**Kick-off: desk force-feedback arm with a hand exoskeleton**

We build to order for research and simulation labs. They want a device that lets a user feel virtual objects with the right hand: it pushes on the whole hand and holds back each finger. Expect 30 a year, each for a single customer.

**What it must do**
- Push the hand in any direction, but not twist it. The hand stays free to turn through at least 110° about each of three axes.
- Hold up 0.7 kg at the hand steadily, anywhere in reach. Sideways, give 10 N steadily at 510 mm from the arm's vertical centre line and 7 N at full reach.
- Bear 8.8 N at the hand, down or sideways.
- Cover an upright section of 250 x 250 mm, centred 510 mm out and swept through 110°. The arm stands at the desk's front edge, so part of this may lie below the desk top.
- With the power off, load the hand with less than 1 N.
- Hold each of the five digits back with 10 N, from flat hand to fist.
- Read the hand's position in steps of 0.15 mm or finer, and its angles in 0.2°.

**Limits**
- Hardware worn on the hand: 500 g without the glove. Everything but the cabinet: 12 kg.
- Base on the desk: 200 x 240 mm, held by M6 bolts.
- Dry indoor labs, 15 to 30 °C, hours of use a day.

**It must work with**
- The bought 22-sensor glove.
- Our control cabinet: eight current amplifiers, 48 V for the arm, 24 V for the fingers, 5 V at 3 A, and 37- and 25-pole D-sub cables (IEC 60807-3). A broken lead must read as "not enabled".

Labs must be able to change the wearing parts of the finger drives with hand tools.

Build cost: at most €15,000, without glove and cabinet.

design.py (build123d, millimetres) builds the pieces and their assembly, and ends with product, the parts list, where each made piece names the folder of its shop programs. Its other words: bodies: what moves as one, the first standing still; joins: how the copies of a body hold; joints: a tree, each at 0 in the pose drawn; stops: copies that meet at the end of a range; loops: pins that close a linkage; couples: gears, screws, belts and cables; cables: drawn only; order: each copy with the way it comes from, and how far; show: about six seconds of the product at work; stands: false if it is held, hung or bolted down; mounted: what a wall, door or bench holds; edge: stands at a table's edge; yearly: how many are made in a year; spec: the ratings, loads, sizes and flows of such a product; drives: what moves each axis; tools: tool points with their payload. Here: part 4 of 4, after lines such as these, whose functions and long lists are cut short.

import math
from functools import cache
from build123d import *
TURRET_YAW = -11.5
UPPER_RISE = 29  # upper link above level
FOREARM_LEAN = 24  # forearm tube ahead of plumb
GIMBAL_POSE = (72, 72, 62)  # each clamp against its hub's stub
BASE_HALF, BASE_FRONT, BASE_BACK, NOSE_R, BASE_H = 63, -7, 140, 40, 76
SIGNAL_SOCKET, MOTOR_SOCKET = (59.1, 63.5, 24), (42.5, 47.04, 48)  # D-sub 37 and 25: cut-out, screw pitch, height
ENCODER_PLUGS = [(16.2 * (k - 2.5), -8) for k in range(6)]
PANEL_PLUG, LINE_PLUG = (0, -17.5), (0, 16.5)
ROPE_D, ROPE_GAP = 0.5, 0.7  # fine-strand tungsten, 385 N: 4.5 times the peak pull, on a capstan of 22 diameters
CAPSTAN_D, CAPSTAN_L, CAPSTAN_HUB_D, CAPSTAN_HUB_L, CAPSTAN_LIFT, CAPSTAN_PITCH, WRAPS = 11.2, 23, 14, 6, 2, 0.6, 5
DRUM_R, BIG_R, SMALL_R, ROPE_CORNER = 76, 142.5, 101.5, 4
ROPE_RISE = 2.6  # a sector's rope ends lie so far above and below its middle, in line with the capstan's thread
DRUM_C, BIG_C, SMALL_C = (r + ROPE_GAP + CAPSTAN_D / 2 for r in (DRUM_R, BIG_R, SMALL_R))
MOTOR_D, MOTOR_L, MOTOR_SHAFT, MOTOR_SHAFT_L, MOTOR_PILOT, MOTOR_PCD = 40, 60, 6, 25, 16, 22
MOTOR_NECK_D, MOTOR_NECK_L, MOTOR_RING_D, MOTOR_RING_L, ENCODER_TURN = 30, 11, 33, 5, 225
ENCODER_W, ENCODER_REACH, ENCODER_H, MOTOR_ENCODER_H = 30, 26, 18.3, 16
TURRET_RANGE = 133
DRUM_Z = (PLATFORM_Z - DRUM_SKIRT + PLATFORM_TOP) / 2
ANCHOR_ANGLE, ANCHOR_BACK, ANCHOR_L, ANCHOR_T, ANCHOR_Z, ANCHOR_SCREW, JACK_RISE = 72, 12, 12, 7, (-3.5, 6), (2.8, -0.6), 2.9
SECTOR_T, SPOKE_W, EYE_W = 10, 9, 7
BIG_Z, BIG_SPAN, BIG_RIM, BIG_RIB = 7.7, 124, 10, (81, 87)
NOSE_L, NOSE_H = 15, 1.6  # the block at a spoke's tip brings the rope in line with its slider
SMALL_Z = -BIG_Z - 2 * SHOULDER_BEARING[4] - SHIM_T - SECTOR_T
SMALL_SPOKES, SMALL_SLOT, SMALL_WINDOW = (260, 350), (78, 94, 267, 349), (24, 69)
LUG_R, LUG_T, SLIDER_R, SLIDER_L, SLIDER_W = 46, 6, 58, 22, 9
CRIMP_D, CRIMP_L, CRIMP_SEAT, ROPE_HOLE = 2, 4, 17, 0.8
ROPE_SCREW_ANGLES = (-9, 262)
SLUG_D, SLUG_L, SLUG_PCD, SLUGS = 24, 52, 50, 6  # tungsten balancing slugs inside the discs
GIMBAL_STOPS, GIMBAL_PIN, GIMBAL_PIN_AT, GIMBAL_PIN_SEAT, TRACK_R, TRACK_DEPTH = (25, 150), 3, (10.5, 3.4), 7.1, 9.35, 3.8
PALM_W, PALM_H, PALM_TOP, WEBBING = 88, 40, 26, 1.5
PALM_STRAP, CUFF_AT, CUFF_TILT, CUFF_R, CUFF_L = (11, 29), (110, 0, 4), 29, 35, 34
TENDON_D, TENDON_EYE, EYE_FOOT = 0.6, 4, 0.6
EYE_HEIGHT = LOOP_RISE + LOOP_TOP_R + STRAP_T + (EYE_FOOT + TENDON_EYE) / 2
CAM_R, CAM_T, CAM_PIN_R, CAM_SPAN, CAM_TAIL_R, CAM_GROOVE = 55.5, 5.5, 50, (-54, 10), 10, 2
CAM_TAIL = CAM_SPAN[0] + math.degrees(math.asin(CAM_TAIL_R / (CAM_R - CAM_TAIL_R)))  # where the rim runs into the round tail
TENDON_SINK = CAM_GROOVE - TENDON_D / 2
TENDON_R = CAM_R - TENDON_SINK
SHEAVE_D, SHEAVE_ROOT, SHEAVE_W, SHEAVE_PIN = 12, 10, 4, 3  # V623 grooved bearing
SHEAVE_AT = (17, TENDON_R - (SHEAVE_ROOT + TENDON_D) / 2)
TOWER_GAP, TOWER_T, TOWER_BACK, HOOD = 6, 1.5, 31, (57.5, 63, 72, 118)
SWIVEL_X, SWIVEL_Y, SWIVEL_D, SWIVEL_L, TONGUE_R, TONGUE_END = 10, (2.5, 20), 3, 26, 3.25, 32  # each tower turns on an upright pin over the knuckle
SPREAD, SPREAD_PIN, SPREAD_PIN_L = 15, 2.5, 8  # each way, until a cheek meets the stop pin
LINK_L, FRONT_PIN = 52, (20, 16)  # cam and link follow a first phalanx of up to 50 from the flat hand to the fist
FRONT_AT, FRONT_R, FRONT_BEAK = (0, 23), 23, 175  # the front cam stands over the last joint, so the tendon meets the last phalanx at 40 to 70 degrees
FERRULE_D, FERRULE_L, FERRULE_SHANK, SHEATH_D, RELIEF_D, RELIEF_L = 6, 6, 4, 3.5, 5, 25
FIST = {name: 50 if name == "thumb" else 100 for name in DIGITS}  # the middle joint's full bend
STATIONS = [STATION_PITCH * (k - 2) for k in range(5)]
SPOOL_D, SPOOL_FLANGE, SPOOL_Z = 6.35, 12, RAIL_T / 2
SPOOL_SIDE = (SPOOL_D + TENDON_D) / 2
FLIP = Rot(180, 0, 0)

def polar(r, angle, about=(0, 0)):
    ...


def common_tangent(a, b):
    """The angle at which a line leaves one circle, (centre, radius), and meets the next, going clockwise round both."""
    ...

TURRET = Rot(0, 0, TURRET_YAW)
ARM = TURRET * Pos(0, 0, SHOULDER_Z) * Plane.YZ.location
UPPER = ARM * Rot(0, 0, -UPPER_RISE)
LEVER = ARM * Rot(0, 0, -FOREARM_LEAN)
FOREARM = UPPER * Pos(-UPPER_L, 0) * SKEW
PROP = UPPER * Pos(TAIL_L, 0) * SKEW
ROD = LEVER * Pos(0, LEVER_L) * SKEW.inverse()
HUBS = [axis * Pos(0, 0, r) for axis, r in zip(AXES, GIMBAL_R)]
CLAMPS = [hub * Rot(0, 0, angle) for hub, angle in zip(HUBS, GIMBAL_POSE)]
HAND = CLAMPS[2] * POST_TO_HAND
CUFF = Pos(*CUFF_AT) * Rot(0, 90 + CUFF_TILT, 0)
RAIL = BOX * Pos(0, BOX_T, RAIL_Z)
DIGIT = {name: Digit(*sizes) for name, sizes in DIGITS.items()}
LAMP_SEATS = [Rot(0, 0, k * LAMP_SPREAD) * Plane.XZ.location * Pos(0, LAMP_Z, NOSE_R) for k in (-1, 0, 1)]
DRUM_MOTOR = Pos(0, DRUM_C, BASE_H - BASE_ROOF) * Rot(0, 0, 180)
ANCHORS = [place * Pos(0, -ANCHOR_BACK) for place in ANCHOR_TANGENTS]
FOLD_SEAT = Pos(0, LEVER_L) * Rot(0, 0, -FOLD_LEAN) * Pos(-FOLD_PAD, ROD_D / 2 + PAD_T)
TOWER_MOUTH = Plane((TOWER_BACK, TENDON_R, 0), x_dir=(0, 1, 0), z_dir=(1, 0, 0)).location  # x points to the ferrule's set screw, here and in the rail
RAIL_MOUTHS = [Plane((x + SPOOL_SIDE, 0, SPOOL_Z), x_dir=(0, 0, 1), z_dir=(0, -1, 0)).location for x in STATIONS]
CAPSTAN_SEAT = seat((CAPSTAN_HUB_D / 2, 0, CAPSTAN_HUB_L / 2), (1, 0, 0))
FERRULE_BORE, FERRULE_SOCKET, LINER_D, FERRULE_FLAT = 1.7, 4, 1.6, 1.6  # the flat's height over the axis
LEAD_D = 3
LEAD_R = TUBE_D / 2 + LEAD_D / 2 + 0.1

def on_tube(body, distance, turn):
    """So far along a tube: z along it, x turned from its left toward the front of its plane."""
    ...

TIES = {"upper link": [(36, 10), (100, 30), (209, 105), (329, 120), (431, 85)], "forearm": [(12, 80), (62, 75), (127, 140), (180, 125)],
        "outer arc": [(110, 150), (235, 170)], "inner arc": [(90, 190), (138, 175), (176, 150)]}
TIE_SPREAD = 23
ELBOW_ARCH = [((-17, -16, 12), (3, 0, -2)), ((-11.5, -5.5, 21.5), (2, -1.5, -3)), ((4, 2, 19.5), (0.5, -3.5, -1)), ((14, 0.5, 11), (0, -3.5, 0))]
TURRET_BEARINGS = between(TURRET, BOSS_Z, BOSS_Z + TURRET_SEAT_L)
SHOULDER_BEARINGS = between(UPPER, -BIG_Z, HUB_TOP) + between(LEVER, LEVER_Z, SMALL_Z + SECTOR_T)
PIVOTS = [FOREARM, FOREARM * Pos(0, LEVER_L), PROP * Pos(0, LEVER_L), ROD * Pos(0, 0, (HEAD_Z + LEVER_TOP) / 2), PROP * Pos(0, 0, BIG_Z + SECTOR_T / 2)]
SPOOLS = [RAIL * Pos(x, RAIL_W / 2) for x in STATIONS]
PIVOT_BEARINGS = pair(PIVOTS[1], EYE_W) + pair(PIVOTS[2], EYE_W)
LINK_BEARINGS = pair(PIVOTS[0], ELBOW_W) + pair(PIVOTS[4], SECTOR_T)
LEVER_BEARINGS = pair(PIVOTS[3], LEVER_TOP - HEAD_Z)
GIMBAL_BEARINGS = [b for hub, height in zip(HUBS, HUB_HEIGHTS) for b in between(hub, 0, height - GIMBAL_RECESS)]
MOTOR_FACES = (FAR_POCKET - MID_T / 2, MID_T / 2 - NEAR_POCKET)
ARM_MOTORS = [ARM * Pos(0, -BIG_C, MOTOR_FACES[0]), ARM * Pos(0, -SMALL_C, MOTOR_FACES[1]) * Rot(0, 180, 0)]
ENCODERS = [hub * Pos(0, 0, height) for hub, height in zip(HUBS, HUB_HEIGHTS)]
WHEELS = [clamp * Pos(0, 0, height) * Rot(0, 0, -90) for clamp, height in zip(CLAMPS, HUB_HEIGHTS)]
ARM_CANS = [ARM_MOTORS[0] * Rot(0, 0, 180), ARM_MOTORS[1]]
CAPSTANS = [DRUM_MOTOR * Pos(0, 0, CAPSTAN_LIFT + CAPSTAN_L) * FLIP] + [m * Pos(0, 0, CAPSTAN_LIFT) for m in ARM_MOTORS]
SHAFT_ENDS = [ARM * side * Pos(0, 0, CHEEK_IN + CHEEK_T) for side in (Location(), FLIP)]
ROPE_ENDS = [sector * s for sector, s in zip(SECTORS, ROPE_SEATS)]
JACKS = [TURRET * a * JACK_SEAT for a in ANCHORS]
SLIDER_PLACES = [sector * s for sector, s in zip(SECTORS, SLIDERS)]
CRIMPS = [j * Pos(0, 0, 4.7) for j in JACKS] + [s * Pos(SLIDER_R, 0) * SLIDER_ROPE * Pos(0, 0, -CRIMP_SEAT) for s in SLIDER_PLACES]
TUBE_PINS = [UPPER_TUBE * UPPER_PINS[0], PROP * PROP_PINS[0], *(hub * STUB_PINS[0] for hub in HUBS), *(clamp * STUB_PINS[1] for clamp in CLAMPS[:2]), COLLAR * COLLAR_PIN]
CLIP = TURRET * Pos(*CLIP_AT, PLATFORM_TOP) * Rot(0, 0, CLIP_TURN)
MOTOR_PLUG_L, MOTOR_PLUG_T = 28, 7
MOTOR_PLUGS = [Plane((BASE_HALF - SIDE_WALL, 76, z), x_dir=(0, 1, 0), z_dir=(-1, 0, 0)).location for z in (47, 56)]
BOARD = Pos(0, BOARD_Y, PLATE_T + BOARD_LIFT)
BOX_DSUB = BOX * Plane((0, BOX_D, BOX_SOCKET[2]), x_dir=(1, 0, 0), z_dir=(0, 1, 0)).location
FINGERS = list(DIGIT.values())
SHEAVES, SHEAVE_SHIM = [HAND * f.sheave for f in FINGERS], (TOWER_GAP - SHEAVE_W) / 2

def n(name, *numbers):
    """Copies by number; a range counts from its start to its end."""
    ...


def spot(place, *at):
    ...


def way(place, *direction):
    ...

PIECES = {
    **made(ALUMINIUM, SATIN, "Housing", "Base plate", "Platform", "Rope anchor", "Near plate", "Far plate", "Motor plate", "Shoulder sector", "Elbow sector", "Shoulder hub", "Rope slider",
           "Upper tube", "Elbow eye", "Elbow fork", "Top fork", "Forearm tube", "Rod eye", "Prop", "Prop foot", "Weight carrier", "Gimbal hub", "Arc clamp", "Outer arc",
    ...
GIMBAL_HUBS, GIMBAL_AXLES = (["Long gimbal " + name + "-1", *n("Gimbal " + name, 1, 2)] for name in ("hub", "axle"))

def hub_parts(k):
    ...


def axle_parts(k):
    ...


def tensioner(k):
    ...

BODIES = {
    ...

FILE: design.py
    "upper link": ["Shoulder sector-1", "Shoulder hub-1", "Upper tube-1", "Elbow eye-1", "Tube pin-1", "Root pin-1", *n("Hub screw", 1, 2), *n("Shoulder bearing outer", 1, 2), *n("Link bearing outer", 3, 4),
                   "Elbow pin-1", *n("Pivot screw", 1, 2), *n("Link bearing inner", 1, 2), "Weight pad-2", *tensioner(1), *n("Cable tie", (1, 5))],
    "lever": ["Elbow sector-1", *n("Shoulder bearing outer", 3, 4), *n("Lever bearing outer", 1, 2), *tensioner(2)],
    "rod": ["Parallel rod-1", *n("Rod eye", 1, 2), *n("Rod pin", 1, 2), "Rod collar-1", "Tube pin-8", "Collar screw-1", *n("Pivot bearing outer", (1, 4)), *n("Lever bearing inner", 1, 2)],
    "prop": ["Prop-1", "Prop foot-1", "Weight carrier-1", "Tube pin-2", "Long pin-3", "Foot pin-1", "Pivot screw-3", "Foot shim-1", "Prop pin-1", *n("Pivot bearing inner", 3, 4), *n("Pivot shim", 3, 4),
             *n("Link bearing inner", 3, 4), *n("Counterweight", 1, 2), *n("Balance slug", (1, SLUGS)), "Weight washer-1", "Weight screw-1", "Weight pad-1"],
    "forearm": ["Forearm tube-1", "Elbow fork-1", "Top fork-1", *n("Long pin", 1, 2), "Fork pin-1", *n("Link bearing outer", 1, 2), *n("Pivot bearing inner", 1, 2), *n("Pivot shim", 1, 2),
                *hub_parts(1), *n("Cable tie", (6, 9))],
    "outer arc": ["Outer arc-1", "Arc clamp-1", "Tube pin-6", *axle_parts(1), *hub_parts(2), *n("Cable tie", 10, 11)],
    "inner arc": ["Inner arc-1", "Arc clamp-2", "Tube pin-7", *axle_parts(2), *hub_parts(3), "Weight stem-1", "Gimbal weight-1", *n("Short tie", (1, 3))],
    "hand": ["Hand post-1", *axle_parts(3), "Back plate-1", "Back pad-1", *n("Post insert", 1, 2), *n("Post screw", 1, 2), *n("Tower bracket", (1, 5)),
             *n("Swivel pin", (1, 5)), *n("Spread stop pin", (1, 5)), *n("Tower washer", (1, 10)), *n("Tower screw", (1, 10)),
             *n("Long pin", 4, 5), *n("Tower insert", (1, 10)), "Palm strap-1", "Buckle-1", "Buckle loop-1", "Heel strap-1", "Wrist strap-1", "Glove palm-1"],
}


def hinge(name, on, moves, place, sense=1, **more):
    return {"name": name, "type": "hinge", "on": on, "moves": moves, "at": spot(place), "axis": way(place, 0, 0, sense), **more}


def loop(a, b, place):
    return {"between": [a, b], "at": spot(place), "axis": way(place, 0, 0, 1)}


def rope_ratio(r):
    return (r + ROPE_D / 2) / (CAPSTAN_D / 2 + ROPE_D / 2)


def drive(joint, by, ratio, rated, peak, rpm):
    return {"joint": joint, "by": by, "rated": round(rated * ratio, 2), "peak": round(peak * ratio, 2), "speed": round(6 * rpm / ratio)}


JOINTS = [
    hinge("turret", "base", "turret", Pos(0, 0, BASE_H), range=[-TURRET_RANGE / 2 - TURRET_YAW, TURRET_RANGE / 2 - TURRET_YAW]),
    hinge("shoulder", "turret", "upper link", ARM, -1, range=[-40, 38], after={"elbow": 29}),
    # The elbow is measured at its sector; the weight pads keep elbow less shoulder within -8 to 67 degrees, so hand and gimbal stop short of the arm
    hinge("elbow", "turret", "lever", ARM * Pos(0, 0, SMALL_Z + SECTOR_T / 2), -1, range=[-24, 52], after={"shoulder": -16}),
    hinge("forearm pivot", "upper link", "forearm", PIVOTS[0]),
    hinge("rod pivot", "lever", "rod", PIVOTS[3]),
    hinge("prop pivot", "upper link", "prop", PIVOTS[4]),
    *(hinge(name, on, moves, hub, range=[end - pose for end in GIMBAL_STOPS], holds_by="hand")
      for name, on, moves, hub, pose in zip(("gimbal 1", "gimbal 2", "gimbal 3"), ("forearm", "outer arc", "inner arc"), ("outer arc", "inner arc", "hand"), HUBS, GIMBAL_POSE)),
    hinge("turret motor", "base", "turret rotor", DRUM_MOTOR),
    hinge("shoulder motor", "turret", "shoulder rotor", ARM_MOTORS[0], -1),
    hinge("elbow motor", "turret", "elbow rotor", ARM_MOTORS[1]),
]
STOPS = [{"joint": f"gimbal {k}", "at": end - pose, "between": [f"Gimbal stop pin-{k}", GIMBAL_HUBS[k - 1]]} for k, pose in enumerate(GIMBAL_POSE, 1) for end in GIMBAL_STOPS]
LOOPS = [loop("rod", "forearm", PIVOTS[1]), loop("rod", "prop", PIVOTS[2])]
COUPLES, DRIVES = [], []
for joint, r, by, rated, peak in (("turret", DRUM_R, ["Turret motor-1", "Turret motor shaft-1"], 0.437, 0.5), ("shoulder", BIG_R, ["Arm motor-1", "Arm motor shaft-1"], 0.187, 0.33),
                                  ("elbow", SMALL_R, ["Arm motor-2", "Arm motor shaft-2"], 0.187, 0.33)):
    COUPLES.append({"follows": f"{joint} motor", "drive": joint, "ratio": -rope_ratio(r), "cable": True})
    DRIVES.append(drive(joint, by, rope_ratio(r), rated, peak, 1000))  # the peak is the amplifier's limit

JOINS = []
for parts, holder, how in (
        (["Power lamp-1", "Enable button-1", "Force lamp-1", "Legend plate-1", *n("Motor plug", 1, 2)], "Housing-1", "glue"), (n("Turret stop pin", 1, 2) + n("Turret bearing outer", 1, 2), "Housing-1", "press"),
        (n("Encoder plug", (1, 6)) + ["Panel plug-1", "Line plug-1"], "Interface board-1", "solder"),
        (["Spindle bush-1"], "Spindle-1", "press"), ([*n("Turret stop pin", 3, 4), "Buffer pin-1"], "Platform-1", "press"), (["Cable clip-1"], "Platform-1", "glue"),
        (n("Sector stop pin", 1, 2), "Near plate-1", "press"), (["Sector stop pin-3"], "Motor plate-1", "press"),
        (n("Shoulder bearing outer", 1, 2), "Shoulder hub-1", "press"), (n("Shoulder bearing outer", 3, 4) + n("Lever bearing outer", 1, 2), "Elbow sector-1", "press"),
        (n("Link bearing outer", 1, 2), "Elbow fork-1", "press"), (n("Link bearing outer", 3, 4), "Shoulder sector-1", "press"),
        (n("Pivot bearing outer", 1, 2), "Rod eye-1", "press"), (n("Pivot bearing outer", 3, 4), "Rod eye-2", "press"),
        # The linkage's pins slide in and are set with retaining compound: nothing is pressed through a bearing, and each keeps its radial play
        (n("Pivot bearing inner", 1, 2), "Fork pin-1", "glue"), (n("Pivot bearing inner", 3, 4), "Prop pin-1", "glue"), (n("Link bearing inner", 1, 2), "Elbow pin-1", "glue"),
        (n("Lever bearing inner", 1, 2), "Rod collar-1", "glue"), (n("Link bearing inner", 3, 4), "Foot pin-1", "glue"),
        (["Elbow pin-1"], "Elbow eye-1", "glue"), (["Fork pin-1"], "Top fork-1", "glue"), (["Prop pin-1"], "Weight carrier-1", "glue"), (["Foot pin-1"], "Prop foot-1", "glue"),
        (["Shoulder hub-1", "Elbow eye-1"], "Upper tube-1", "glue"), (["Elbow fork-1", "Top fork-1", GIMBAL_HUBS[0]], "Forearm tube-1", "glue"),
        ([*n("Rod eye", 1, 2), "Rod collar-1"], "Parallel rod-1", "glue"), (["Prop foot-1", "Weight carrier-1"], "Prop-1", "glue"),
        (["Weight pad-1"], "Weight carrier-1", "glue"), (["Weight pad-2"], "Shoulder hub-1", "glue"), (n("Balance slug", (1, SLUGS)), "Counterweight-1", "glue"),
        (["Tube pin-1", "Root pin-1"], "Upper tube-1", "press"), (["Tube pin-3", *n("Long pin", 1, 2)], "Forearm tube-1", "press"), (n("Tube pin", 4, 6), "Outer arc-1", "press"), (n("Tube pin", 5, 7), "Inner arc-1", "press"),
        (["Tube pin-8", *n("Rod pin", 1, 2)], "Parallel rod-1", "press"), (["Tube pin-2", "Long pin-3"], "Prop-1", "press"), (n("Long pin", 4, 5), "Hand post-1", "press"),
        (n("Long pin", 4, 5), "Back plate-1", "press"),
        (["Arc clamp-1", GIMBAL_HUBS[1]], "Outer arc-1", "glue"), (["Arc clamp-2", GIMBAL_HUBS[2]], "Inner arc-1", "glue"),
        (["Arc clamp-2", "Gimbal weight-1"], "Weight stem-1", "press"),
        (n("Cable tie", (1, 5)), "Upper tube-1", "tie"), (n("Cable tie", (6, 9)), "Forearm tube-1", "tie"), (n("Cable tie", 10, 11), "Outer arc-1", "tie"), (n("Short tie", (1, 3)), "Inner arc-1", "tie"),
        (n("Post insert", 1, 2) + n("Tower insert", (1, 10)), "Back plate-1", "press"),  # knurled, and melted in
        (["Back pad-1"], "Back plate-1", "glue"), (["Back plate-1"], "Palm strap-1", "sew"), (["Back plate-1", "Buckle-1"], "Buckle loop-1", "sew"),
        (["Buckle-1", "Glove palm-1"], "Palm strap-1", "tie"), (["Back plate-1", "Glove palm-1"], "Heel strap-1", "tie"), (["Wrist strap-1"], "Glove palm-1", "tie")):
    JOINS += [[part, holder, how] for part in parts]
JOINS += [["Turret buffer-1", "Buffer pin-1", "press"]] + [[f"Sector buffer-{k}", f"Sector stop pin-{k}", "press"] for k in (1, 2, 3)]
GIMBAL_CLAMPS = ("Arc clamp-1", "Arc clamp-2", "Hand post-1")
for k, (hub, axle, clamp) in enumerate(zip(GIMBAL_HUBS, GIMBAL_AXLES, GIMBAL_CLAMPS), 1):
    JOINS += [[ring, hub, "press"] for ring in n("Gimbal bearing outer", 2 * k - 1, 2 * k)]
    JOINS += [[ring, axle, "glue"] for ring in n("Gimbal bearing inner", 2 * k - 1, 2 * k)]  # retaining compound, cured under a light preload
    JOINS += [[clamp, axle, "clamp"], [f"Axle pin-{k}", axle, "press"], [f"Gimbal stop pin-{k}", clamp, "press"]]

# The wearer spreads each finger, and bends it at its knuckle and its middle joint; tower and cam follow, and the tendon holds the bend back
for k, (name, digit) in enumerate(DIGIT.items(), 1):
    stall, tip, middle, ratio = f"Glove {name}-1", f"Glove {name} tip-1", f"{name} middle joint", TENDON_R / SPOOL_SIDE
    tower, swivel = f"{name} tower", f"{name} spread"
    BODIES[tower] = [*(f"{part}-{k}" for part in ("Tower spine", "Sheath ferrule", "Ferrule liner", "Sheave inner", "Sheave screw", "Sheave nut", "Sheath insert", "Sheath screw")), *n("Tower cheek", 2 * k - 1, 2 * k),
                     *n("Sheave shim", 2 * k - 1, 2 * k), *n("Spine rivet", 2 * k - 1, 2 * k), *n("Pivot bush", 10 + k), *n("Cam screw", 19 + 2 * k, 20 + 2 * k)]
    BODIES[f"{name} sheave"] = n("Sheave outer", k)
    BODIES[f"{name} cam"] = n("Rear cam", k)
    BODIES[f"{name} link"] = n("Finger link", 2 * k - 1, 2 * k) + n("Cam screw", (4 * k - 3, 4 * k)) + n("Pivot bush", 2 * k - 1, 2 * k)
    BODIES[f"{name} root"] = n("Glove knuckle", k)
    BODIES[f"{name} phalanx"] = [stall]
    BODIES[f"{name} finger"] = [tip, *n("Front cam", k), *n("Finger strap", k), *n("Fingertip loop", k), *n("Tendon eye", k)]
    BODIES[f"{name} spool"] = n("Finger motor shaft", k) + n("Tendon spool", k) + n("Spool screw", k)
    aside = {"thumb": DIGIT["thumb"].travel[0]} if name == "index" else {}  # the index closes past the thumb
    fanned = {f"{other} spread": math.copysign(SPREAD, k - j) for j, other in enumerate(list(DIGIT)[:4], 1) if other != name and name != "thumb"}  # the other fingers give way
    STOPS += [{"joint": swivel, "at": side * SPREAD, "between": [f"Tower cheek-{2 * k - (side > 0)}", f"Spread stop pin-{k}"]} for side in (1, -1)]
    JOINTS += [hinge(swivel, "hand", tower, HAND * digit.swivel, range=[-SPREAD, SPREAD], after={**aside, **fanned}, holds_by="hand"),
               hinge(f"{name} sheave", tower, f"{name} sheave", SHEAVES[k - 1]),
               hinge(name, tower, f"{name} cam", HAND * digit.tower, range=list(digit.travel), after={**aside, middle: FIST[name] - digit.curl}),
               hinge(f"{name} link pin", f"{name} cam", f"{name} link", HAND * digit.link),
               hinge(f"{name} side bend", "hand", f"{name} root", HAND * digit.swivel, flexes="Glove palm-1"),
               hinge(f"{name} knuckle", f"{name} root", f"{name} phalanx", HAND * digit.knuckle, flexes=stall),
               hinge(middle, f"{name} phalanx", f"{name} finger", HAND * digit.middle, range=[min(0, -digit.curl), FIST[name] - digit.curl], flexes=tip, holds_by="hand"),
               hinge(f"{name} motor", "base", f"{name} spool", SPOOLS[k - 1])]
    LOOPS.append(loop(f"{name} link", f"{name} finger", HAND * digit.link * Pos(LINK_L, 0)))
    COUPLES.append({"follows": f"{name} motor", "drive": name, "ratio": -ratio, "cable": True})  # the mean over the travel
    DRIVES.append(drive(name, [f"Finger motor-{k}", f"Finger motor shaft-{k}"], ratio, 0.044, 0.06, 1500))  # 12.7 N steady in the tendon
    JOINS += [[f"{pin}-{k}", f"Tower bracket-{k}", "press"] for pin in ("Swivel pin", "Spread stop pin")]
    JOINS += [[f"Sheath insert-{k}", f"Tower spine-{k}", "press"], [f"Tendon eye-{k}", f"Fingertip loop-{k}", "sew"]]
    JOINS += [[f"Finger strap-{k}", f"Front cam-{k}", "sew"]]  # threaded through the saddle's slot and sewn shut on itself
    JOINS += [[f"Finger strap-{k}", tip, "tie"], [f"Fingertip loop-{k}", tip, "press"]]  # both are elastic, and stretched onto the finger

# Supply and signals. The control unit is a cabinet of its own and is left out; its stop button and watchdog cut all eight amplifiers.
#   48 V, 4.4 A peak: amplifier 1 -> motor socket (two pins a phase, five for the Hall sensors) -> the turret motor's own plug
#   48 V, 5.5 A peak a channel: amplifiers 2 and 3 -> motor socket (two pins a pole) -> motor plugs -> 0.5 mm2 pairs -> shoulder and elbow motors
#   24 V, 1.7 A peak a channel: amplifiers 4 to 8 -> box connector -> the five finger motors
#   5 V, 3 A (0.9 A drawn): control unit -> signal socket -> ribbon -> line plug J1 -> 1.5 A fuse -> line drivers U1 to U4, the lamps and six encoders
#   Motor encoders on J2 to J4 and gimbal encoders on J5 to J7 -> U1 to U3 -> twelve differential pairs in the line cable, each ended by 120 ohms -> counters 1 to 6
#   Their six index pulses -> U4 -> the counters' home inputs. At power-up each motor takes the first pulse after its stop; a gimbal's one pulse lies in the middle of its travel
#   Power lamp, force lamp and enable button on J8. The button pulls the enable line up to the fused 5 V, and a supply-good line follows that rail:
#   a blown fuse, a short or an open lead takes both low, and the control unit cuts the amplifiers
#   The enable line runs in series through two cores of each lead on J2 to J7, joined at the encoder's end: a torn lead or a plug pulled off the board takes it low
#   5 V, 0.2 A: the finger motors' encoders -> box connector -> counters 7 to 11. The glove has its own serial lead. There are no brakes or fans.
def at(body, frame, *points):
    return [(body, (frame * Pos(*p)).position) for p in points]


def cable(d, finish, *runs):
    """A cable through points, each passed in the direction between its neighbours."""
    points = [p for run in runs for p in run]
    steps = [b[1] - a[1] for a, b in zip(points, points[1:])]
    ways = [steps[0], *(a / a.length ** 2 + b / b.length ** 2 for a, b in zip(steps, steps[1:])), steps[-1]]
    return {"d": d, "finish": finish, "through": [[body, [round(v, 2) for v in p], [round(v, 3) for v in w.normalized()]] for (body, p), w in zip(points, ways)]}


def stretch(through, length):
    """The first so many millimetres of a cable's way."""
    for k, (a, b) in enumerate(zip(through, through[1:]), 1):
        span = Edge.make_spline([a[1], b[1]], [a[2], b[2]])
        if length <= span.length:
            share = length / span.length
            return [*through[:k], [a[0], [round(v, 2) for v in span @ share], [round(v, 3) for v in span % share]]]
        length -= span.length


def beside(body, *places):
    """Places on a tube's skin: distance along it, turn round it, and slack."""
    return [(body, (on_tube(body, distance, turn) * Pos(LEAD_R + slack, 0)).position) for distance, turn, slack in places]


def tied(body, slot, before=(), after=()):
    """A lead along one tube: down at each tie, a little slack between them."""
    places, ties = [], [*before, *TIES[body], *after]
    for (d0, a0), (d1, a1) in zip(ties, ties[1:]):
        count = math.ceil((d1 - d0) / 26)
        places += [(d0 + (d1 - d0) * k / count, a0 + (a1 - a0) * k / count, (d1 - d0) / 90 * math.sin(math.pi * k / count)) for k in range(count)]
    return beside(body, *((distance, turn + slot * TIE_SPREAD, slack) for distance, turn, slack in [*places, (*ties[-1], 0)]))


def down_the_spindle(slot):
    x, z = SPINDLE_SLOTS[slot]
    return at("turret", ARM, (1.1 * x, -171, 1.15 * z), *((x, level, z) for level in (-178, -200, -220, -227)))


def into_plug(k):
    x, y = ENCODER_PLUGS[k]
    return at("base", BOARD, (x, y + 9, 22), (x, y + 2, 18), (x, y, 9.7))


def to_board(k):
    """With a service loop beside the motor, so that the floor can be laid next to the housing with its plugs in."""
    x = ENCODER_PLUGS[k][0]
    side, lane = math.copysign(1, x), 3.3 * (abs(k - 2.5) - 0.5)
    way_round = [(4 + 9 * side, 2 + lane / 2, 22), (27, 9 + lane / 2, 26), (39 + lane, 19, 33), (44 + lane, 42, 39), (45 + lane, 76, 40), (44 + lane, 96, 35), (42 + lane, 101, 24), (39 + lane, 90, 16),
                 (37 + lane, 72, 22), (36 + lane, 56, 31), (19 + abs(x) / 2, 43, 35)]
    return at("base", Location(), *((u * side if i else u, v, w) for i, (u, v, w) in enumerate(way_round))) + into_plug(k)


def panel_wire(lamp, side, k):
    """Its service loop lies on the floor, under the board."""
    x, r = 2.5 * k - 6.25, 19 - 1.3 * k
    run = [(-r, 2, 8), (-r, 40, 7.6), *((*polar(r, a, (0, 70)), 7.6) for a in (180, 135, 90, 45, 0)), (r, 40, 7.6), (r, 12, 7.6), (r - 3, 0, 10), (x + 3, -3, 20)]
    return at("base", lamp, (side, 0, -14.1), (side, 0, -19)) + at("base", Location(), *run) + at("base", BOARD, (x, PANEL_PLUG[1] - 9, 16), (x, PANEL_PLUG[1] - 2, 16), (x, PANEL_PLUG[1], 11.7))


def along_the_arm(slot):
    """From the forearm's lowest tie, with slack at the elbow, to the board."""
    k, arch = slot + 1, [Vector(place) + slot * Vector(step) for place, step in ELBOW_ARCH]
    past_last_tie = lambda body, more: [(TIES[body][-1][0] + more, TIES[body][-1][1])]
    return [*tied("forearm", slot, [(8, 80)], past_last_tie("forearm", 1)), *at("forearm", FOREARM, *arch[:2]), *at("upper link", FOREARM, *arch[2:]),
            *tied("upper link", -slot, [], past_last_tie("upper link", 2))[::-1], *beside("upper link", (29, -5 - slot * TIE_SPREAD, 2.5)), *at("upper link", UPPER, (-20.5 + slot, -16, -5 - 2.6 * slot)),
            *at("turret", ARM, (-12 + 3 * slot, -32, -5), (15 + 3 * slot, -64, -3), (32 + 3 * slot, -98, 0), (33 + 3 * slot, -140, 2), (27 + 2 * slot, -157 - 2 * slot, 12), (10, -163 - 3 * slot, 13)),
            *down_the_spindle(k), *to_board(3 + k)]


def plug(body, encoder):
    return at(body, encoder * Pos(0, 0, 6), (ENCODER_REACH + 8.1, 0, 0), (ENCODER_REACH + 13, 0, -1))


def round_the_wrist(slot):
    return [*tied("outer arc", slot, [(18, 235)], [(239, 170)])[::-1],
            *at("outer arc", CLAMPS[0], (10, 15 + 2 * slot, -24 + 2 * slot), (-10, 19 + 2 * slot, -20)), *at("forearm", HUBS[0], (4 + 3 * slot, -19, -10), (12 + 3 * slot, -15, 3))]


def wraps(body, frame, r, centre, z, start, end, rise, hand=1):
    """A drive rope: along the rim to the capstan, its right-hand turns round it, and on along the rim, falling all the way, or climbing if hand is -1; angles are in the frame."""
    rim, coil = r + ROPE_D / 2 + 0.02, CAPSTAN_D / 2 + ROPE_D / 2 + 0.02
    middle, half = polar(r + ROPE_GAP + CAPSTAN_D / 2, centre), WRAPS * CAPSTAN_PITCH / 2
    level = lambda angle, turns: z + hand * (rise - 2 * (rise - half) * (angle - start) / (end - start) - turns * CAPSTAN_PITCH)
    arc = lambda a, b, turns: [(*polar(rim, angle), level(angle, turns)) for angle in (a + (b - a) * k / 5 for k in range(6))]
    return [*at(body[0], frame, *arc(start, centre - 4 * hand, 0)),
            *(at(body[2 if 16 <= k <= 24 else 1], frame, (*polar(coil, centre + 180 - 45 * k * hand, middle), level(centre, k / 8)))[0] for k in range(8 * WRAPS + 1)),
            *at(body[0], frame, *arc(centre + 4 * hand, end, WRAPS))]


def over_the_spoke(body, k, r):
    corner = (r - ROPE_CORNER, NOSE_H - ROPE_CORNER - SLIDER_W / 2)
    return [*at(body, CRIMPS[2 + k], (0, 0, CRIMP_L), (0, 0, CRIMP_SEAT - SLIDER_L - 1)), *at(body, SLIDER_PLACES[k], *((*polar(ROPE_CORNER + ROPE_D / 2 + 0.02, a, corner), -ROPE_RISE) for a in (90, 45)))]


def over_the_cams(name, digit):
    """A tendon: from its eye over both cams and the sheave to its ferrule, straight between them."""
    tail = polar(CAM_R - CAM_TAIL_R, digit.cam_angle + CAM_TAIL)
    rims = [(digit.eye, 0), (digit.front, FRONT_R - TENDON_SINK), ((0, 0), TENDON_R), (tail, CAM_TAIL_R - TENDON_SINK), (SHEAVE_AT, (SHEAVE_ROOT + TENDON_D) / 2), ((TOWER_BACK - FERRULE_L - 1, TENDON_R), 0)]
    angles, frame = [common_tangent(a, b) for a, b in zip(rims, rims[1:])], HAND * digit.tower
    points = at(f"{name} finger", HAND * digit.loop, (0, EYE_HEIGHT + TENDON_EYE / 2 + 0.1, 0))
    for body, (centre, r), meets, leaves, first in zip(("finger", "cam", "cam", "tower"), rims[1:], angles, angles[1:], (0, 0, 1, 0)):
        turn = (meets - leaves) % 360
        steps = math.ceil(turn / 12)
        points += at(f"{name} {body}", frame, *((*polar(r + 0.05, meets - turn * k / steps, centre), 0) for k in range(first, steps + 1)))
    return points + at(f"{name} tower", frame, (*rims[-1][0], 0))


SPINDLE_SLOTS = [(-3.2, 6.2), (0, 6.8), (3.2, 6.2), (-5.6, 3.6), (5.6, 3.4), (-2.4, 2.6), (1.4, 3)]
SHEATH_END = FERRULE_L - FERRULE_SOCKET + 0.1  # a sheath is glued into its ferrules
HANGING_Y = -262  # five sheaths and the glove's lead hang from the wrist, 5 apart: x, z
HANGING = [[(-8, -42), (-9, -122), (-22, -176)], [(2, -26), (-8, -102), (-20, -177)], [(0, -43), (3, -111), (-9, -176)],
           [(27, -50), (30, -96), (7, -174)], [(30, -25), (8, -80), (-17, -134), (-31, -185)], [(31, -25), (25, -78), (15, -128), (2, -178), (-6, -230)]]
BRUSH_WIRES = [[(16.6, 298), (24, 288), (31, 268), (27, 246), (18.4, 228)], [(16.6, 95), (20.5, 125), (25, 158), (28, 188), (18.4, 222)]]  # from each brush to the pair's sleeve: radius, angle
GREY, BLACK, STEEL = "#77797e plastic", "black rubber", "stainless steel"
CABLES = [
    cable(LEAD_D, GREY, plug("forearm", ENCODERS[0]), beside("forearm", (38, 45, 6), (50, 85, 3)), along_the_arm(1)[3:]),
    cable(LEAD_D, GREY, plug("outer arc", ENCODERS[1]), beside("outer arc", (262, 50, 5), (250, 110, 2)), round_the_wrist(-1), along_the_arm(0)),
    cable(LEAD_D, GREY, plug("inner arc", ENCODERS[2]), beside("inner arc", (196, 45, 5), (188, 105, 2)), tied("inner arc", 0, [(20, 270)], [(180, 150)])[::-1],
          at("inner arc", CLAMPS[1], (12, 13, -17), (-6, 20, -13)), at("outer arc", HUBS[1], (-13, -17, -7), (6, -21, -3), (26, -13, 5)), beside("outer arc", (262, 235, 2)), round_the_wrist(1), along_the_arm(-1)),
    cable(ROPE_D, STEEL, at("turret", JACKS[0], (0, 0, 8.7), (0, 0, -ANCHOR_L)), wraps(("turret", "base", "turret rotor"), Location(), DRUM_R, 90, DRUM_Z, TURRET_YAW + 94 - ANCHOR_ANGLE, TURRET_YAW + 86 + ANCHOR_ANGLE, JACK_RISE),
          at("turret", JACKS[1], (0, 0, -ANCHOR_L), (0, 0, 8.7))),
    cable(ROPE_D, STEEL, over_the_spoke("upper link", 0, BIG_R), wraps(("upper link", "turret", "shoulder rotor"), UPPER, BIG_R, UPPER_RISE - 90, BIG_Z + SECTOR_T / 2, -BIG_SPAN, ROPE_SCREW_ANGLES[0] - 1.2, ROPE_RISE)),
    cable(ROPE_D, STEEL, over_the_spoke("lever", 1, SMALL_R), wraps(("lever", "turret", "elbow rotor"), LEVER, SMALL_R, FOREARM_LEAN + 270, SMALL_Z + SECTOR_T / 2, SMALL_SPOKES[1], ROPE_SCREW_ANGLES[1] + 1.7, ROPE_RISE, -1)),
    # The flat line cable lies folded under the motor
    cable(1, GREY, at("base", BOARD, (0, LINE_PLUG[1] + 4.6, 13)), at("base", Location(), (0, 70, 25), (0, 110, 25), (0, 116, 21), (0, 110, 17.5), (0, 100, 17.5), (0, 68, 17.5), (0, 62, 13.5), (0, 68, 10),
                                                                     (0, 100, 10), (0, 116, 11), (0, 123, 19), (0, BASE_BACK - 9.1, SIGNAL_SOCKET[2]))),
    cable(LEAD_D, GREY, at("base", DRUM_MOTOR, (14.1, -33, -13), (26, -33, -16)), at("base", Location(), (-36, 116, 42), (-43, 116, 24), (-50, 102, 13), (-54, 78, 16), (-52, 58, 29), (-45, 44, 35)), into_plug(0)),
    cable(5, BLACK, at("base", DRUM_MOTOR, (-14.1, -33, -13), (-26, -32, -15)), at("base", Location(), (38, 109, 44), (35, 108, 27), (21, 113, 25), (13, 120, 39), (12, BASE_BACK - 9.1, MOTOR_SOCKET[2]))),
    *(cable(1.2, finish, panel_wire(lamp, side, 2 * k + (side > 0))) for k, lamp in enumerate(LAMP_SEATS) for side, finish in ((-1.25, "red plastic"), (1.25, BLACK))),
]

for k, side in enumerate((-1, 1)):  # each arm motor has a lead to its encoder and a pair to its brushes
    through_plug = lambda *along: at("base", MOTOR_PLUGS[k], *((math.copysign(MOTOR_PLUG_L / 2, u) + u, 0, MOTOR_PLUG_T / 2) for u in along))
    for slot, finish, x, behind in ((3 + k, GREY, 19.5, 80), (5 + k, BLACK, 13, 62.5)):
        y, z, step = -(BIG_C, SMALL_C)[k] - side * x, MOTOR_FACES[k] + side * behind, 3.2 * (slot > 4)
        down = at("turret", ARM, (38 + step, -166, -52)) if side < 0 else at("turret", CLIP, *((u, 1.6 - step, w) for u, w in ((-19, 16), (-13, 6), (-4, 2.9), (4, 2.9), (14, 2.9))))
        run = [*at("turret", ARM, (x, y, z), (x + (14, -1)[k], y - (1, 10)[k], z)), *down,
               *at("turret", ARM, (45 + step, -169, side * 30), (36 + step, -169 + 3 * k, 17 if side > 0 else 0), (16 + step, -165 + step * k, 17 - 4 * (side < 0)))]
        end = to_board(1 + k) if slot < 5 else at("base", Location(), (14, -5 + 3.5 * k, 22), (30, 5 + 3 * k, 27), (44, 14 + 2 * k, 40 + 4 * k), (52, 34, 47 + 8 * k)) + through_plug(-10, -0.1)
        CABLES.append(cable(LEAD_D, finish, run, down_the_spindle(slot), end))
    for wire in BRUSH_WIRES:
        CABLES.append(cable(1.5, BLACK, at("turret", ARM_CANS[k], *((*polar(r, a), -MOTOR_L - MOTOR_RING_L / 2) for r, a in wire))))
    CABLES.append(cable(LEAD_D, BLACK, through_plug(0.1, 8), at("base", Location(), (46, 115 + k, 51 + 9 * k), (24, 121, 52 + 16 * k), (4 - 10 * k, 121, 51 + 8 * k), (-4 - 8 * k, BASE_BACK - 9.1, MOTOR_SOCKET[2]))))
for k, (name, digit) in enumerate(DIGIT.items()):  # sheath, tendon and motor lead of each digit
    tower, spread = HAND * digit.tower, k - 2
    over = at("hand", HAND, (64 + 2 * k, 9 + 7 * k, 96 - 3 * k), (93 + 2 * k, 23 + 6 * k, 77 - 4 * k), (116 + 3 * k, 42 + 3 * k, 26)) if name != "thumb" else at("hand", HAND, (160, -98, 58), (167, -50, 46), (150, 40, 6))
    y = HANGING_Y + 5 * k
    hanging = at("hand", HAND, (119 + 7 * k, 52 + 2 * k, -48)) + at("base", Location(), *((x, y, z) for x, z in HANGING[k]),
                                                                    (HANGING[k][-1][0] + 5, y, -270), (140, y + 15, -350 - 4 * spread), (310, y + 60, -290 - 6 * spread))
    sheath = [*at(f"{name} tower", tower * TOWER_MOUTH, (0, 0, SHEATH_END), (0, 0, FERRULE_L + 0.1), (0, 0, FERRULE_L + 3)), *over, *hanging,
              *at("base", RAIL, (STATIONS[k] - 10, -215, -140), (STATIONS[k], -170, -45), (STATIONS[k] + SPOOL_SIDE, -95, 0), (STATIONS[k] + SPOOL_SIDE, -24, SPOOL_Z)),
              *at("base", RAIL * RAIL_MOUTHS[k], (0, 0, FERRULE_L + 3), (0, 0, SHEATH_END))]
    tendon = over_the_cams(name, digit)
    relief = cable(RELIEF_D, GREY, sheath)  # a sleeve keeps the sheath from kinking at its tower
    CABLES += [cable(SHEATH_D, BLACK, sheath), {**relief, "through": stretch(relief["through"][1:], RELIEF_L)},
               cable(TENDON_D, BLACK, tendon, sheath, at(f"{name} spool", SPOOLS[k], (SPOOL_SIDE, -6, SPOOL_Z), *((*polar(SPOOL_SIDE + 0.05, a), SPOOL_Z + a / 90) for a in (0, 30, 60, 90)))),
               cable(LEAD_D, GREY, at("base", SPOOLS[k], (0, 12.1, -63), (0, 24, -62)), at("base", BOX_DSUB, (20 * spread, 10, -45), (11 * spread, 0, -18), (11 * spread, 0, -9.1)))]
CABLES.append(cable(4, BLACK, at("hand", HAND * CUFF, (0, CUFF_R + WEBBING + 0.1, 14), (8, CUFF_R + 12, 18)), at("base", Location(), *((x, HANGING_Y + 25, z) for x, z in HANGING[5]))))  # the glove's lead

X, Y, Z, BACK_X, BACK_Y, BACK_Z_WAY = (1, 0, 0), (0, 1, 0), (0, 0, 1), (-1, 0, 0), (0, -1, 0), (0, 0, -1)
WORLD, UNDER = Location(), FLIP


def put(parts, frame=None, direction=Z, travel=40):
    parts = [parts] if isinstance(parts, str) else parts
    return {"put": parts, **({"from": way(frame, *direction), "travel": travel} if frame else {})}


def group(name, steps, frame, direction=Z, travel=60):
    return [{"group": name, "steps": steps}, put(f"@{name}", frame, direction, travel)]


def wound(*parts):
    return [{"put": [part], "in_place": "tied"} for part in parts]


def bearings(kind, places, *numbers):
    return [put([f"{kind} bearing outer-{k}", f"{kind} bearing inner-{k}"], places[k - 1], Z, 12) for k in numbers]


def spaced(kind, places, k, spacer):
    """A pair of bearings with the spacer between their inner rings."""
    return [*bearings(kind, places, k + 1), put(spacer, places[k - 1], Z, 30), *bearings(kind, places, k)]


def pinned(*numbers):
    return [put(f"Tube pin-{k}", TUBE_PINS[k - 1], Z, 15) for k in numbers]


def tensioner_steps(k):
    place = SLIDER_PLACES[k - 1]
    return [*group(f"slider {k}", [put(f"Rope slider-{k}"), put(f"Rope crimp-{2 + k}", place, BACK_X, 20)], place, Y, 12),
            put(f"Tension nut-{k}", place, Y, 12), put(f"Tension screw-{k}", place, BACK_X, 21),
            *(put(f"{part}-{k}", ROPE_ENDS[k - 1], Z, 10) for part in ("Rope eyelet", "Rope screw"))]


def anchor_steps(k):
    place = TURRET * ANCHORS[k - 1]
    return [put(f"Rope anchor-{k}", place, X, 10), put(n("Anchor screw", 2 * k - 1, 2 * k), place, X, 15),
            *group(f"jack {k}", [put(f"Jack screw-{k}"), put(f"Jack nut-{k}", JACKS[k - 1], BACK_Z_WAY, 14)], JACKS[k - 1], Z, 12)]


def capstan_steps(k):
    return [put(f"Capstan screw-{k}", CAPSTANS[k - 1] * CAPSTAN_SEAT, Z, 8)]


def hub_steps(k):
    hub = HUBS[k - 1]
    return [*bearings("Gimbal", GIMBAL_BEARINGS, 2 * k - 1, 2 * k), put(GIMBAL_AXLES[k - 1], hub, Z, 40), put(f"Axle shim-{k}", hub, BACK_Z_WAY, 12),
            put(f"Encoder base-{k}", hub, Z, 15), put(n("Encoder screw", (3 * k - 2, 3 * k)), hub, Z, 10), put(f"Code wheel-{k}", hub, Z, 12), put(f"Wheel screw-{k}", WHEELS[k - 1], BACK_X, 8),
            put(f"Gimbal encoder-{k}", hub, Z, 15), put(n("Encoder cover screw", 2 * k - 1, 2 * k), hub, Z, 20)]


def clamp_steps(k):
    return [put(f"Axle pin-{k}", CLAMPS[k - 1], BACK_Y, 14), put(n("Clamp screw", 2 * k - 1, 2 * k), CLAMPS[k - 1], BACK_Y, 14)]


def arc_steps(k, tube):
    return [put(GIMBAL_CLAMPS[k - 1]), put(f"Gimbal stop pin-{k}", CLAMPS[k - 1], Z, 10), put(tube, CLAMPS[k - 1], X, 16), put(GIMBAL_HUBS[k], HUBS[k], BACK_X, 16),
            *pinned(3 + k, 5 + k), *hub_steps(k + 1)]


def digit_steps(k, digit):
    tower = HAND * digit.tower
    steps = [put(f"Tower bracket-{k}"), put(f"Spread stop pin-{k}", tower, Y, 8), put(f"Tower spine-{k}", tower, Y, 10),
             {"put": [f"Swivel pin-{k}"], "path": [[round(SWIVEL_L * v, 3) for v in way(tower, *Y)], [round(70 * v, 3) for v in way(tower, *BACK_X)]]},
             put(f"Tower cheek-{2 * k}", tower, BACK_Z_WAY), put(f"Pivot bush-{10 + k}", tower), put(f"Rear cam-{k}", tower),
             put(f"Sheave shim-{2 * k}", tower), put([f"Sheave outer-{k}", f"Sheave inner-{k}"], tower), put(f"Sheave shim-{2 * k - 1}", tower),
             put(f"Tower cheek-{2 * k - 1}", tower), put([*n("Spine rivet", 2 * k - 1, 2 * k), f"Cam screw-{19 + 2 * k}", f"Sheave screw-{k}"], tower),
             put([f"Cam screw-{20 + 2 * k}", f"Sheave nut-{k}"], tower, BACK_Z_WAY),
             put(f"Finger link-{2 * k}", tower, BACK_Z_WAY), put(f"Front cam-{k}", tower), put(n("Pivot bush", 2 * k - 1, 2 * k), tower), put(f"Finger link-{2 * k - 1}", tower),
             put(n("Cam screw", 4 * k - 3, 4 * k - 1), tower), put(n("Cam screw", 4 * k - 2, 4 * k), tower, BACK_Z_WAY),
             put(f"Sheath insert-{k}", tower, Y, 8), put(f"Sheath ferrule-{k}", tower, X, 10), put(f"Ferrule liner-{k}", tower, X, 16), put(f"Sheath screw-{k}", tower, Y, 8)]
    return [*group(f"linkage {k}", steps, tower, Y, 110), *(put(n(part, 2 * k - 1, 2 * k), tower, Y, 14) for part in ("Tower washer", "Tower screw"))]


ORDER = [
    put("Housing-1"), *spaced("Turret", TURRET_BEARINGS, 1, "Turret spacer-1"), put(["Turret motor-1", "Turret motor shaft-1"], UNDER, Z, 100), put(n("Roof screw", (1, 3)), WORLD),
    put(n("Turret stop pin", 1, 2), WORLD), put("Legend plate-1", WORLD, BACK_Y, 10),
    *(put(part, s, Z, 20) for part, s in zip(("Power lamp-1", "Enable button-1", "Force lamp-1"), LAMP_SEATS)),
    put(["Signal socket-1", "Motor socket-1"], WORLD, Y, 15), put(n("Socket screw", (1, 4)), WORLD, Y, 10),
    *group("turret", [
        put("Near plate-1"), put(n("Sector stop pin", 1, 2), ARM), put(n("Sector buffer", 1, 2), ARM, BACK_Z_WAY), put("Shoulder shaft-1", ARM, BACK_Z_WAY, 20),
        put("Lever shim-1", ARM, BACK_Z_WAY, 70),
        *group("upper link", [
            put("Shoulder hub-1"), *spaced("Shoulder", SHOULDER_BEARINGS, 1, "Shoulder spacer-1"), put("Weight pad-2", UPPER, Y, 10),
            *group("shoulder sector", [put("Shoulder sector-1"), *bearings("Link", LINK_BEARINGS, 3, 4), *tensioner_steps(1)], ARM, Z, 15), put(n("Hub screw", 1, 2), ARM),
            put("Upper tube-1", UPPER, BACK_X, 25), put("Elbow eye-1", UPPER, BACK_X, 25), *pinned(1), put("Root pin-1", ARM, Z, 18)], ARM, BACK_Z_WAY, 70), put("Lever shim-2", ARM, BACK_Z_WAY),
        *group("platform", [put("Platform-1"), put([*n("Turret stop pin", 3, 4), "Buffer pin-1"], UNDER), put("Turret buffer-1", UNDER),
                            put("Motor plate-1", WORLD), put(n("Foot screw", 3, 4), UNDER), put("Sector stop pin-3", ARM), put("Sector buffer-3", ARM, BACK_Z_WAY)], ARM, BACK_Z_WAY, 120),
        put(n("Foot screw", 1, 2), UNDER),
        *group("lever", [put("Elbow sector-1"), *spaced("Shoulder", SHOULDER_BEARINGS, 3, "Lever spacer-1"), *bearings("Lever", LEVER_BEARINGS, 1, 2), *tensioner_steps(2)], ARM, BACK_Z_WAY, 40),
        put("Lever shim-3", ARM, BACK_Z_WAY, 15), put("Far plate-1", ARM, BACK_Z_WAY, 50), put(n("Foot screw", 5, 6), UNDER), put("Cable clip-1", WORLD, Z, 10), *anchor_steps(1), *anchor_steps(2),
        *(put(f"{part}-{k}", end, Z, 12) for k, end in enumerate(SHAFT_ENDS, 1) for part in ("Shaft washer", "Shaft screw")),
        put("Spindle-1", UNDER, Z, 10), put(n("Spindle screw", (1, 4)), UNDER, Z, 15)], WORLD, Z, 60),
    put("Spindle shim-1", UNDER, Z, 50), put("Lock nut-1", UNDER, Z, 50), put("Spindle bush-1", UNDER, Z, 50), put("Capstan-1", WORLD, Z, 30), *capstan_steps(1),
    *(put(f"Rope crimp-{k}", jack, Z, 8) for k, jack in enumerate(JACKS, 1)),
    *(step for k, place in enumerate(ARM_MOTORS, 1) for step in (
        *group(f"arm motor {k}", [put([f"Arm motor-{k}", f"Arm motor shaft-{k}", f"Motor end ring-{k}"]), put(n("Cover screw", 2 * k - 1, 2 * k), place, BACK_Z_WAY, 10),
                                   put(f"Capstan-{k + 1}", place, Z, 30), *capstan_steps(k + 1)], place, BACK_Z_WAY, 70),
        put(n(("Far motor screw", "Near motor screw")[k - 1], (1, 4)), place, Z, 50))),
    *(put(f"Motor plug-{k}", UNDER, Z, 70) for k in (2, 1)),
    *group("floor", [put("Base plate-1"), put(n("Board spacer", (1, 4)), WORLD),
                     *group("board", [put("Interface board-1"), put([*n("Encoder plug", (1, 6)), "Panel plug-1", "Line plug-1"], WORLD)], WORLD), put(n("Board screw", (1, 4)), WORLD)], UNDER, Z, 40),
    put(n("Base screw", (1, 4)), UNDER),
    *group("rod", [put("Parallel rod-1"), put("Rod collar-1", ROD, X, 140), put("Rod eye-1", ROD, BACK_X, 20), put("Rod eye-2", ROD, X, 20), *pinned(8), put(n("Rod pin", 1, 2), ARM, Z, 10),
                   *bearings("Pivot", PIVOT_BEARINGS, 1, 2, 3, 4)], ARM, Z, 35), put("Collar screw-1", ARM, BACK_Z_WAY, 15),
    *group("forearm", [put("Forearm tube-1"), put("Elbow fork-1", FOREARM, Y, 75), put("Top fork-1", FOREARM, Y, 15), put(GIMBAL_HUBS[0], HUBS[0], BACK_X, 16),
                       put(n("Long pin", 1, 2), ARM, Z, 20), *pinned(3), *hub_steps(1)], FOREARM, BACK_X, 25),
    put("Elbow pin-1", ARM), *bearings("Link", LINK_BEARINGS, 1, 2), put("Pivot screw-1", ARM, Z, 10), put("Pivot screw-2", ARM, BACK_Z_WAY, 10),
    put(n("Pivot shim", 1, 2), FOREARM, Y, 15), put("Fork pin-1", ARM),
    *group("prop", [put("Prop-1"), put("Prop foot-1", PROP, BACK_Y, 16), put("Weight carrier-1", PROP, Y, 16), *pinned(2), put("Long pin-3", ARM, Z, 22),
                    put("Weight pad-1", PROP * FOLD_SEAT, BACK_Y, 10)], PROP, X, 70),
    put([*n("Pivot shim", 3, 4), "Foot shim-1"], PROP, BACK_Y, 15), put(["Prop pin-1", "Foot pin-1"], ARM), put("Pivot screw-3", ARM, Z, 10),
    *group("weight", [put("Counterweight-1"), put(n("Balance slug", (1, SLUGS)), ARM, Z, 30), put("Counterweight-2", ARM, Z, 30)], ARM, Z, 20), put("Weight washer-1", ARM, Z, 10), put("Weight screw-1", ARM, Z, 60),
    *group("outer arc", arc_steps(1, "Outer arc-1"), HUBS[0], BACK_Z_WAY, 15), *clamp_steps(1),
    *group("inner arc", [*arc_steps(2, "Inner arc-1"), put("Weight stem-1", CLAMPS[1], BACK_X, 15), put("Gimbal weight-1", CLAMPS[1], BACK_X, 15)], HUBS[1], BACK_Z_WAY, 15), *clamp_steps(2),
    *group("exoskeleton", [put("Back plate-1"), put(n("Post insert", 1, 2), HAND, Y, 10), put("Hand post-1", HAND, Z, 20), put(n("Long pin", 4, 5), HAND, BACK_Y, 20), put(n("Post screw", 1, 2), HAND, BACK_Y, 20),
                           put("Gimbal stop pin-3", CLAMPS[2], Z, 10), *(put(n("Tower insert", 2 * k - 1, 2 * k), HAND * digit.tower, Y, 8) for k, digit in enumerate(FINGERS, 1)),
                           put("Back pad-1", HAND, BACK_Z_WAY, 10), *(step for k, digit in enumerate(FINGERS, 1) for step in digit_steps(k, digit))], HUBS[2], BACK_Z_WAY, 15), *clamp_steps(3),
    *wound(*n("Cable tie", (1, 11)), *n("Short tie", (1, 3))),
    put("Actuator tray-1", WORLD, Z, 120),
    *group("spool rail", [put("Spool rail-1"), put(n("Sheath ferrule", (6, 10)), WORLD, BACK_Y, 10), put(n("Ferrule liner", (6, 10)), WORLD, BACK_Y, 16), put(n("Ferrule screw", (1, 5)), WORLD, Z, 8),
                          *(put([f"Finger motor-{k}", f"Finger motor shaft-{k}"], UNDER, Z, 25) for k in range(1, 6)), put(n("Finger motor screw", (1, 10)), WORLD)], WORLD)[:1],
    {"put": ["@spool rail"], "path": [[0, 8, 0], [0, 0, 110]]},
    put(n("Box screw", (1, 4)), WORLD, BACK_Y, 10), put("Box connector-1", WORLD, Y, 15), put(n("Socket screw", 5, 6), WORLD, Y, 10), put(n("Socket nut", 1, 2), WORLD, BACK_Y, 12),
    put(n("Tendon spool", (1, 5)), WORLD, Z, 20), put(n("Spool screw", (1, 5)), WORLD, Y, 8),
    put("Actuator lid-1", WORLD, Z, 110), put(n("Box screw", 5, 6), WORLD, X, 10), put(n("Box screw", 7, 8), WORLD, BACK_X, 10),
    put(["Glove palm-1", *n("Glove knuckle", (1, 5)), *(f"Glove {name}{end}-1" for name in DIGIT for end in ("", " tip"))], HAND, (0.75, 0.25, -0.6), 90),
    # The straps are sewn to ears, buckle and eyes beforehand, and only closed here
    put("Buckle-1", HAND, BACK_Y, 10), *wound("Buckle loop-1", "Palm strap-1", "Heel strap-1", "Wrist strap-1", *n("Finger strap", (1, 5)), *n("Fingertip loop", (1, 5))),
    *(put(f"Tendon eye-{k}", HAND * digit.loop, Y, 2) for k, digit in enumerate(FINGERS, 1)),
]


def grip(cams, curls, spreads):
    """Each cam's turn, how far each middle joint is bent, and each tower's swivel."""
    return {**dict(zip(DIGIT, cams)), **{f"{name} middle joint": curl - digit.curl for (name, digit), curl in zip(DIGIT.items(), curls)},
            **{f"{name} spread": spread for name, spread in zip(DIGIT, spreads)}}


OPEN_HAND = grip([round(0.8 * digit.travel[0]) for digit in FINGERS], (5, 5, 5, 5, 0), (10, 3, -4, -12, 8))
GRASP = grip((0, 2, 8, 6, 4), (50, 60, 70, 70, 15), (0, 0, 0, 0, 0))
SHOW = [
    {"move": {"turret": -14, "shoulder": -6, "elbow": 22, "gimbal 2": 8, **OPEN_HAND}, "seconds": 1.3},
    {"move": GRASP, "seconds": 0.7},
    {"move": {"turret": 20, "shoulder": 33, "elbow": 32, "gimbal 1": 15, "gimbal 2": -10, "gimbal 3": 20}, "seconds": 1.4},
    {"move": {"turret": 56, "shoulder": 14, "elbow": 8, "gimbal 1": -15, "gimbal 2": 10, "gimbal 3": -20}, "seconds": 1.2},
    {"move": OPEN_HAND, "seconds": 0.6},
    {"move": {joint: 0 for joint in ("turret", "shoulder", "elbow", "gimbal 1", "gimbal 2", "gimbal 3", *GRASP)}, "seconds": 1.4},
]

product = {
    "name": "Haptic arm with tendon hand exoskeleton",
    "yearly": 30,
    "pieces": PIECES, "bodies": BODIES, "joins": JOINS, "joints": JOINTS, "stops": STOPS, "loops": LOOPS, "couples": COUPLES, "drives": DRIVES,
    "cables": CABLES, "order": ORDER,
    "tools": [{"on": "Back plate-1", "at": spot(HAND), "payload_kg": 0.7}],  # steadily: 10 N sideways at the working radius of 510, and 7 N at full reach
    "stands": False, "mounted": ["Base plate-1", "Actuator tray-1"], "edge": [0, -1, 65],
    "show": SHOW,
    "spec": {"grams": 9000,
             "volts": 48, "loads": [{"on": "Hand post-1", "newtons": 8.8, "way": push} for push in ([0, 0, -1], [1, 0, 0])]},
}
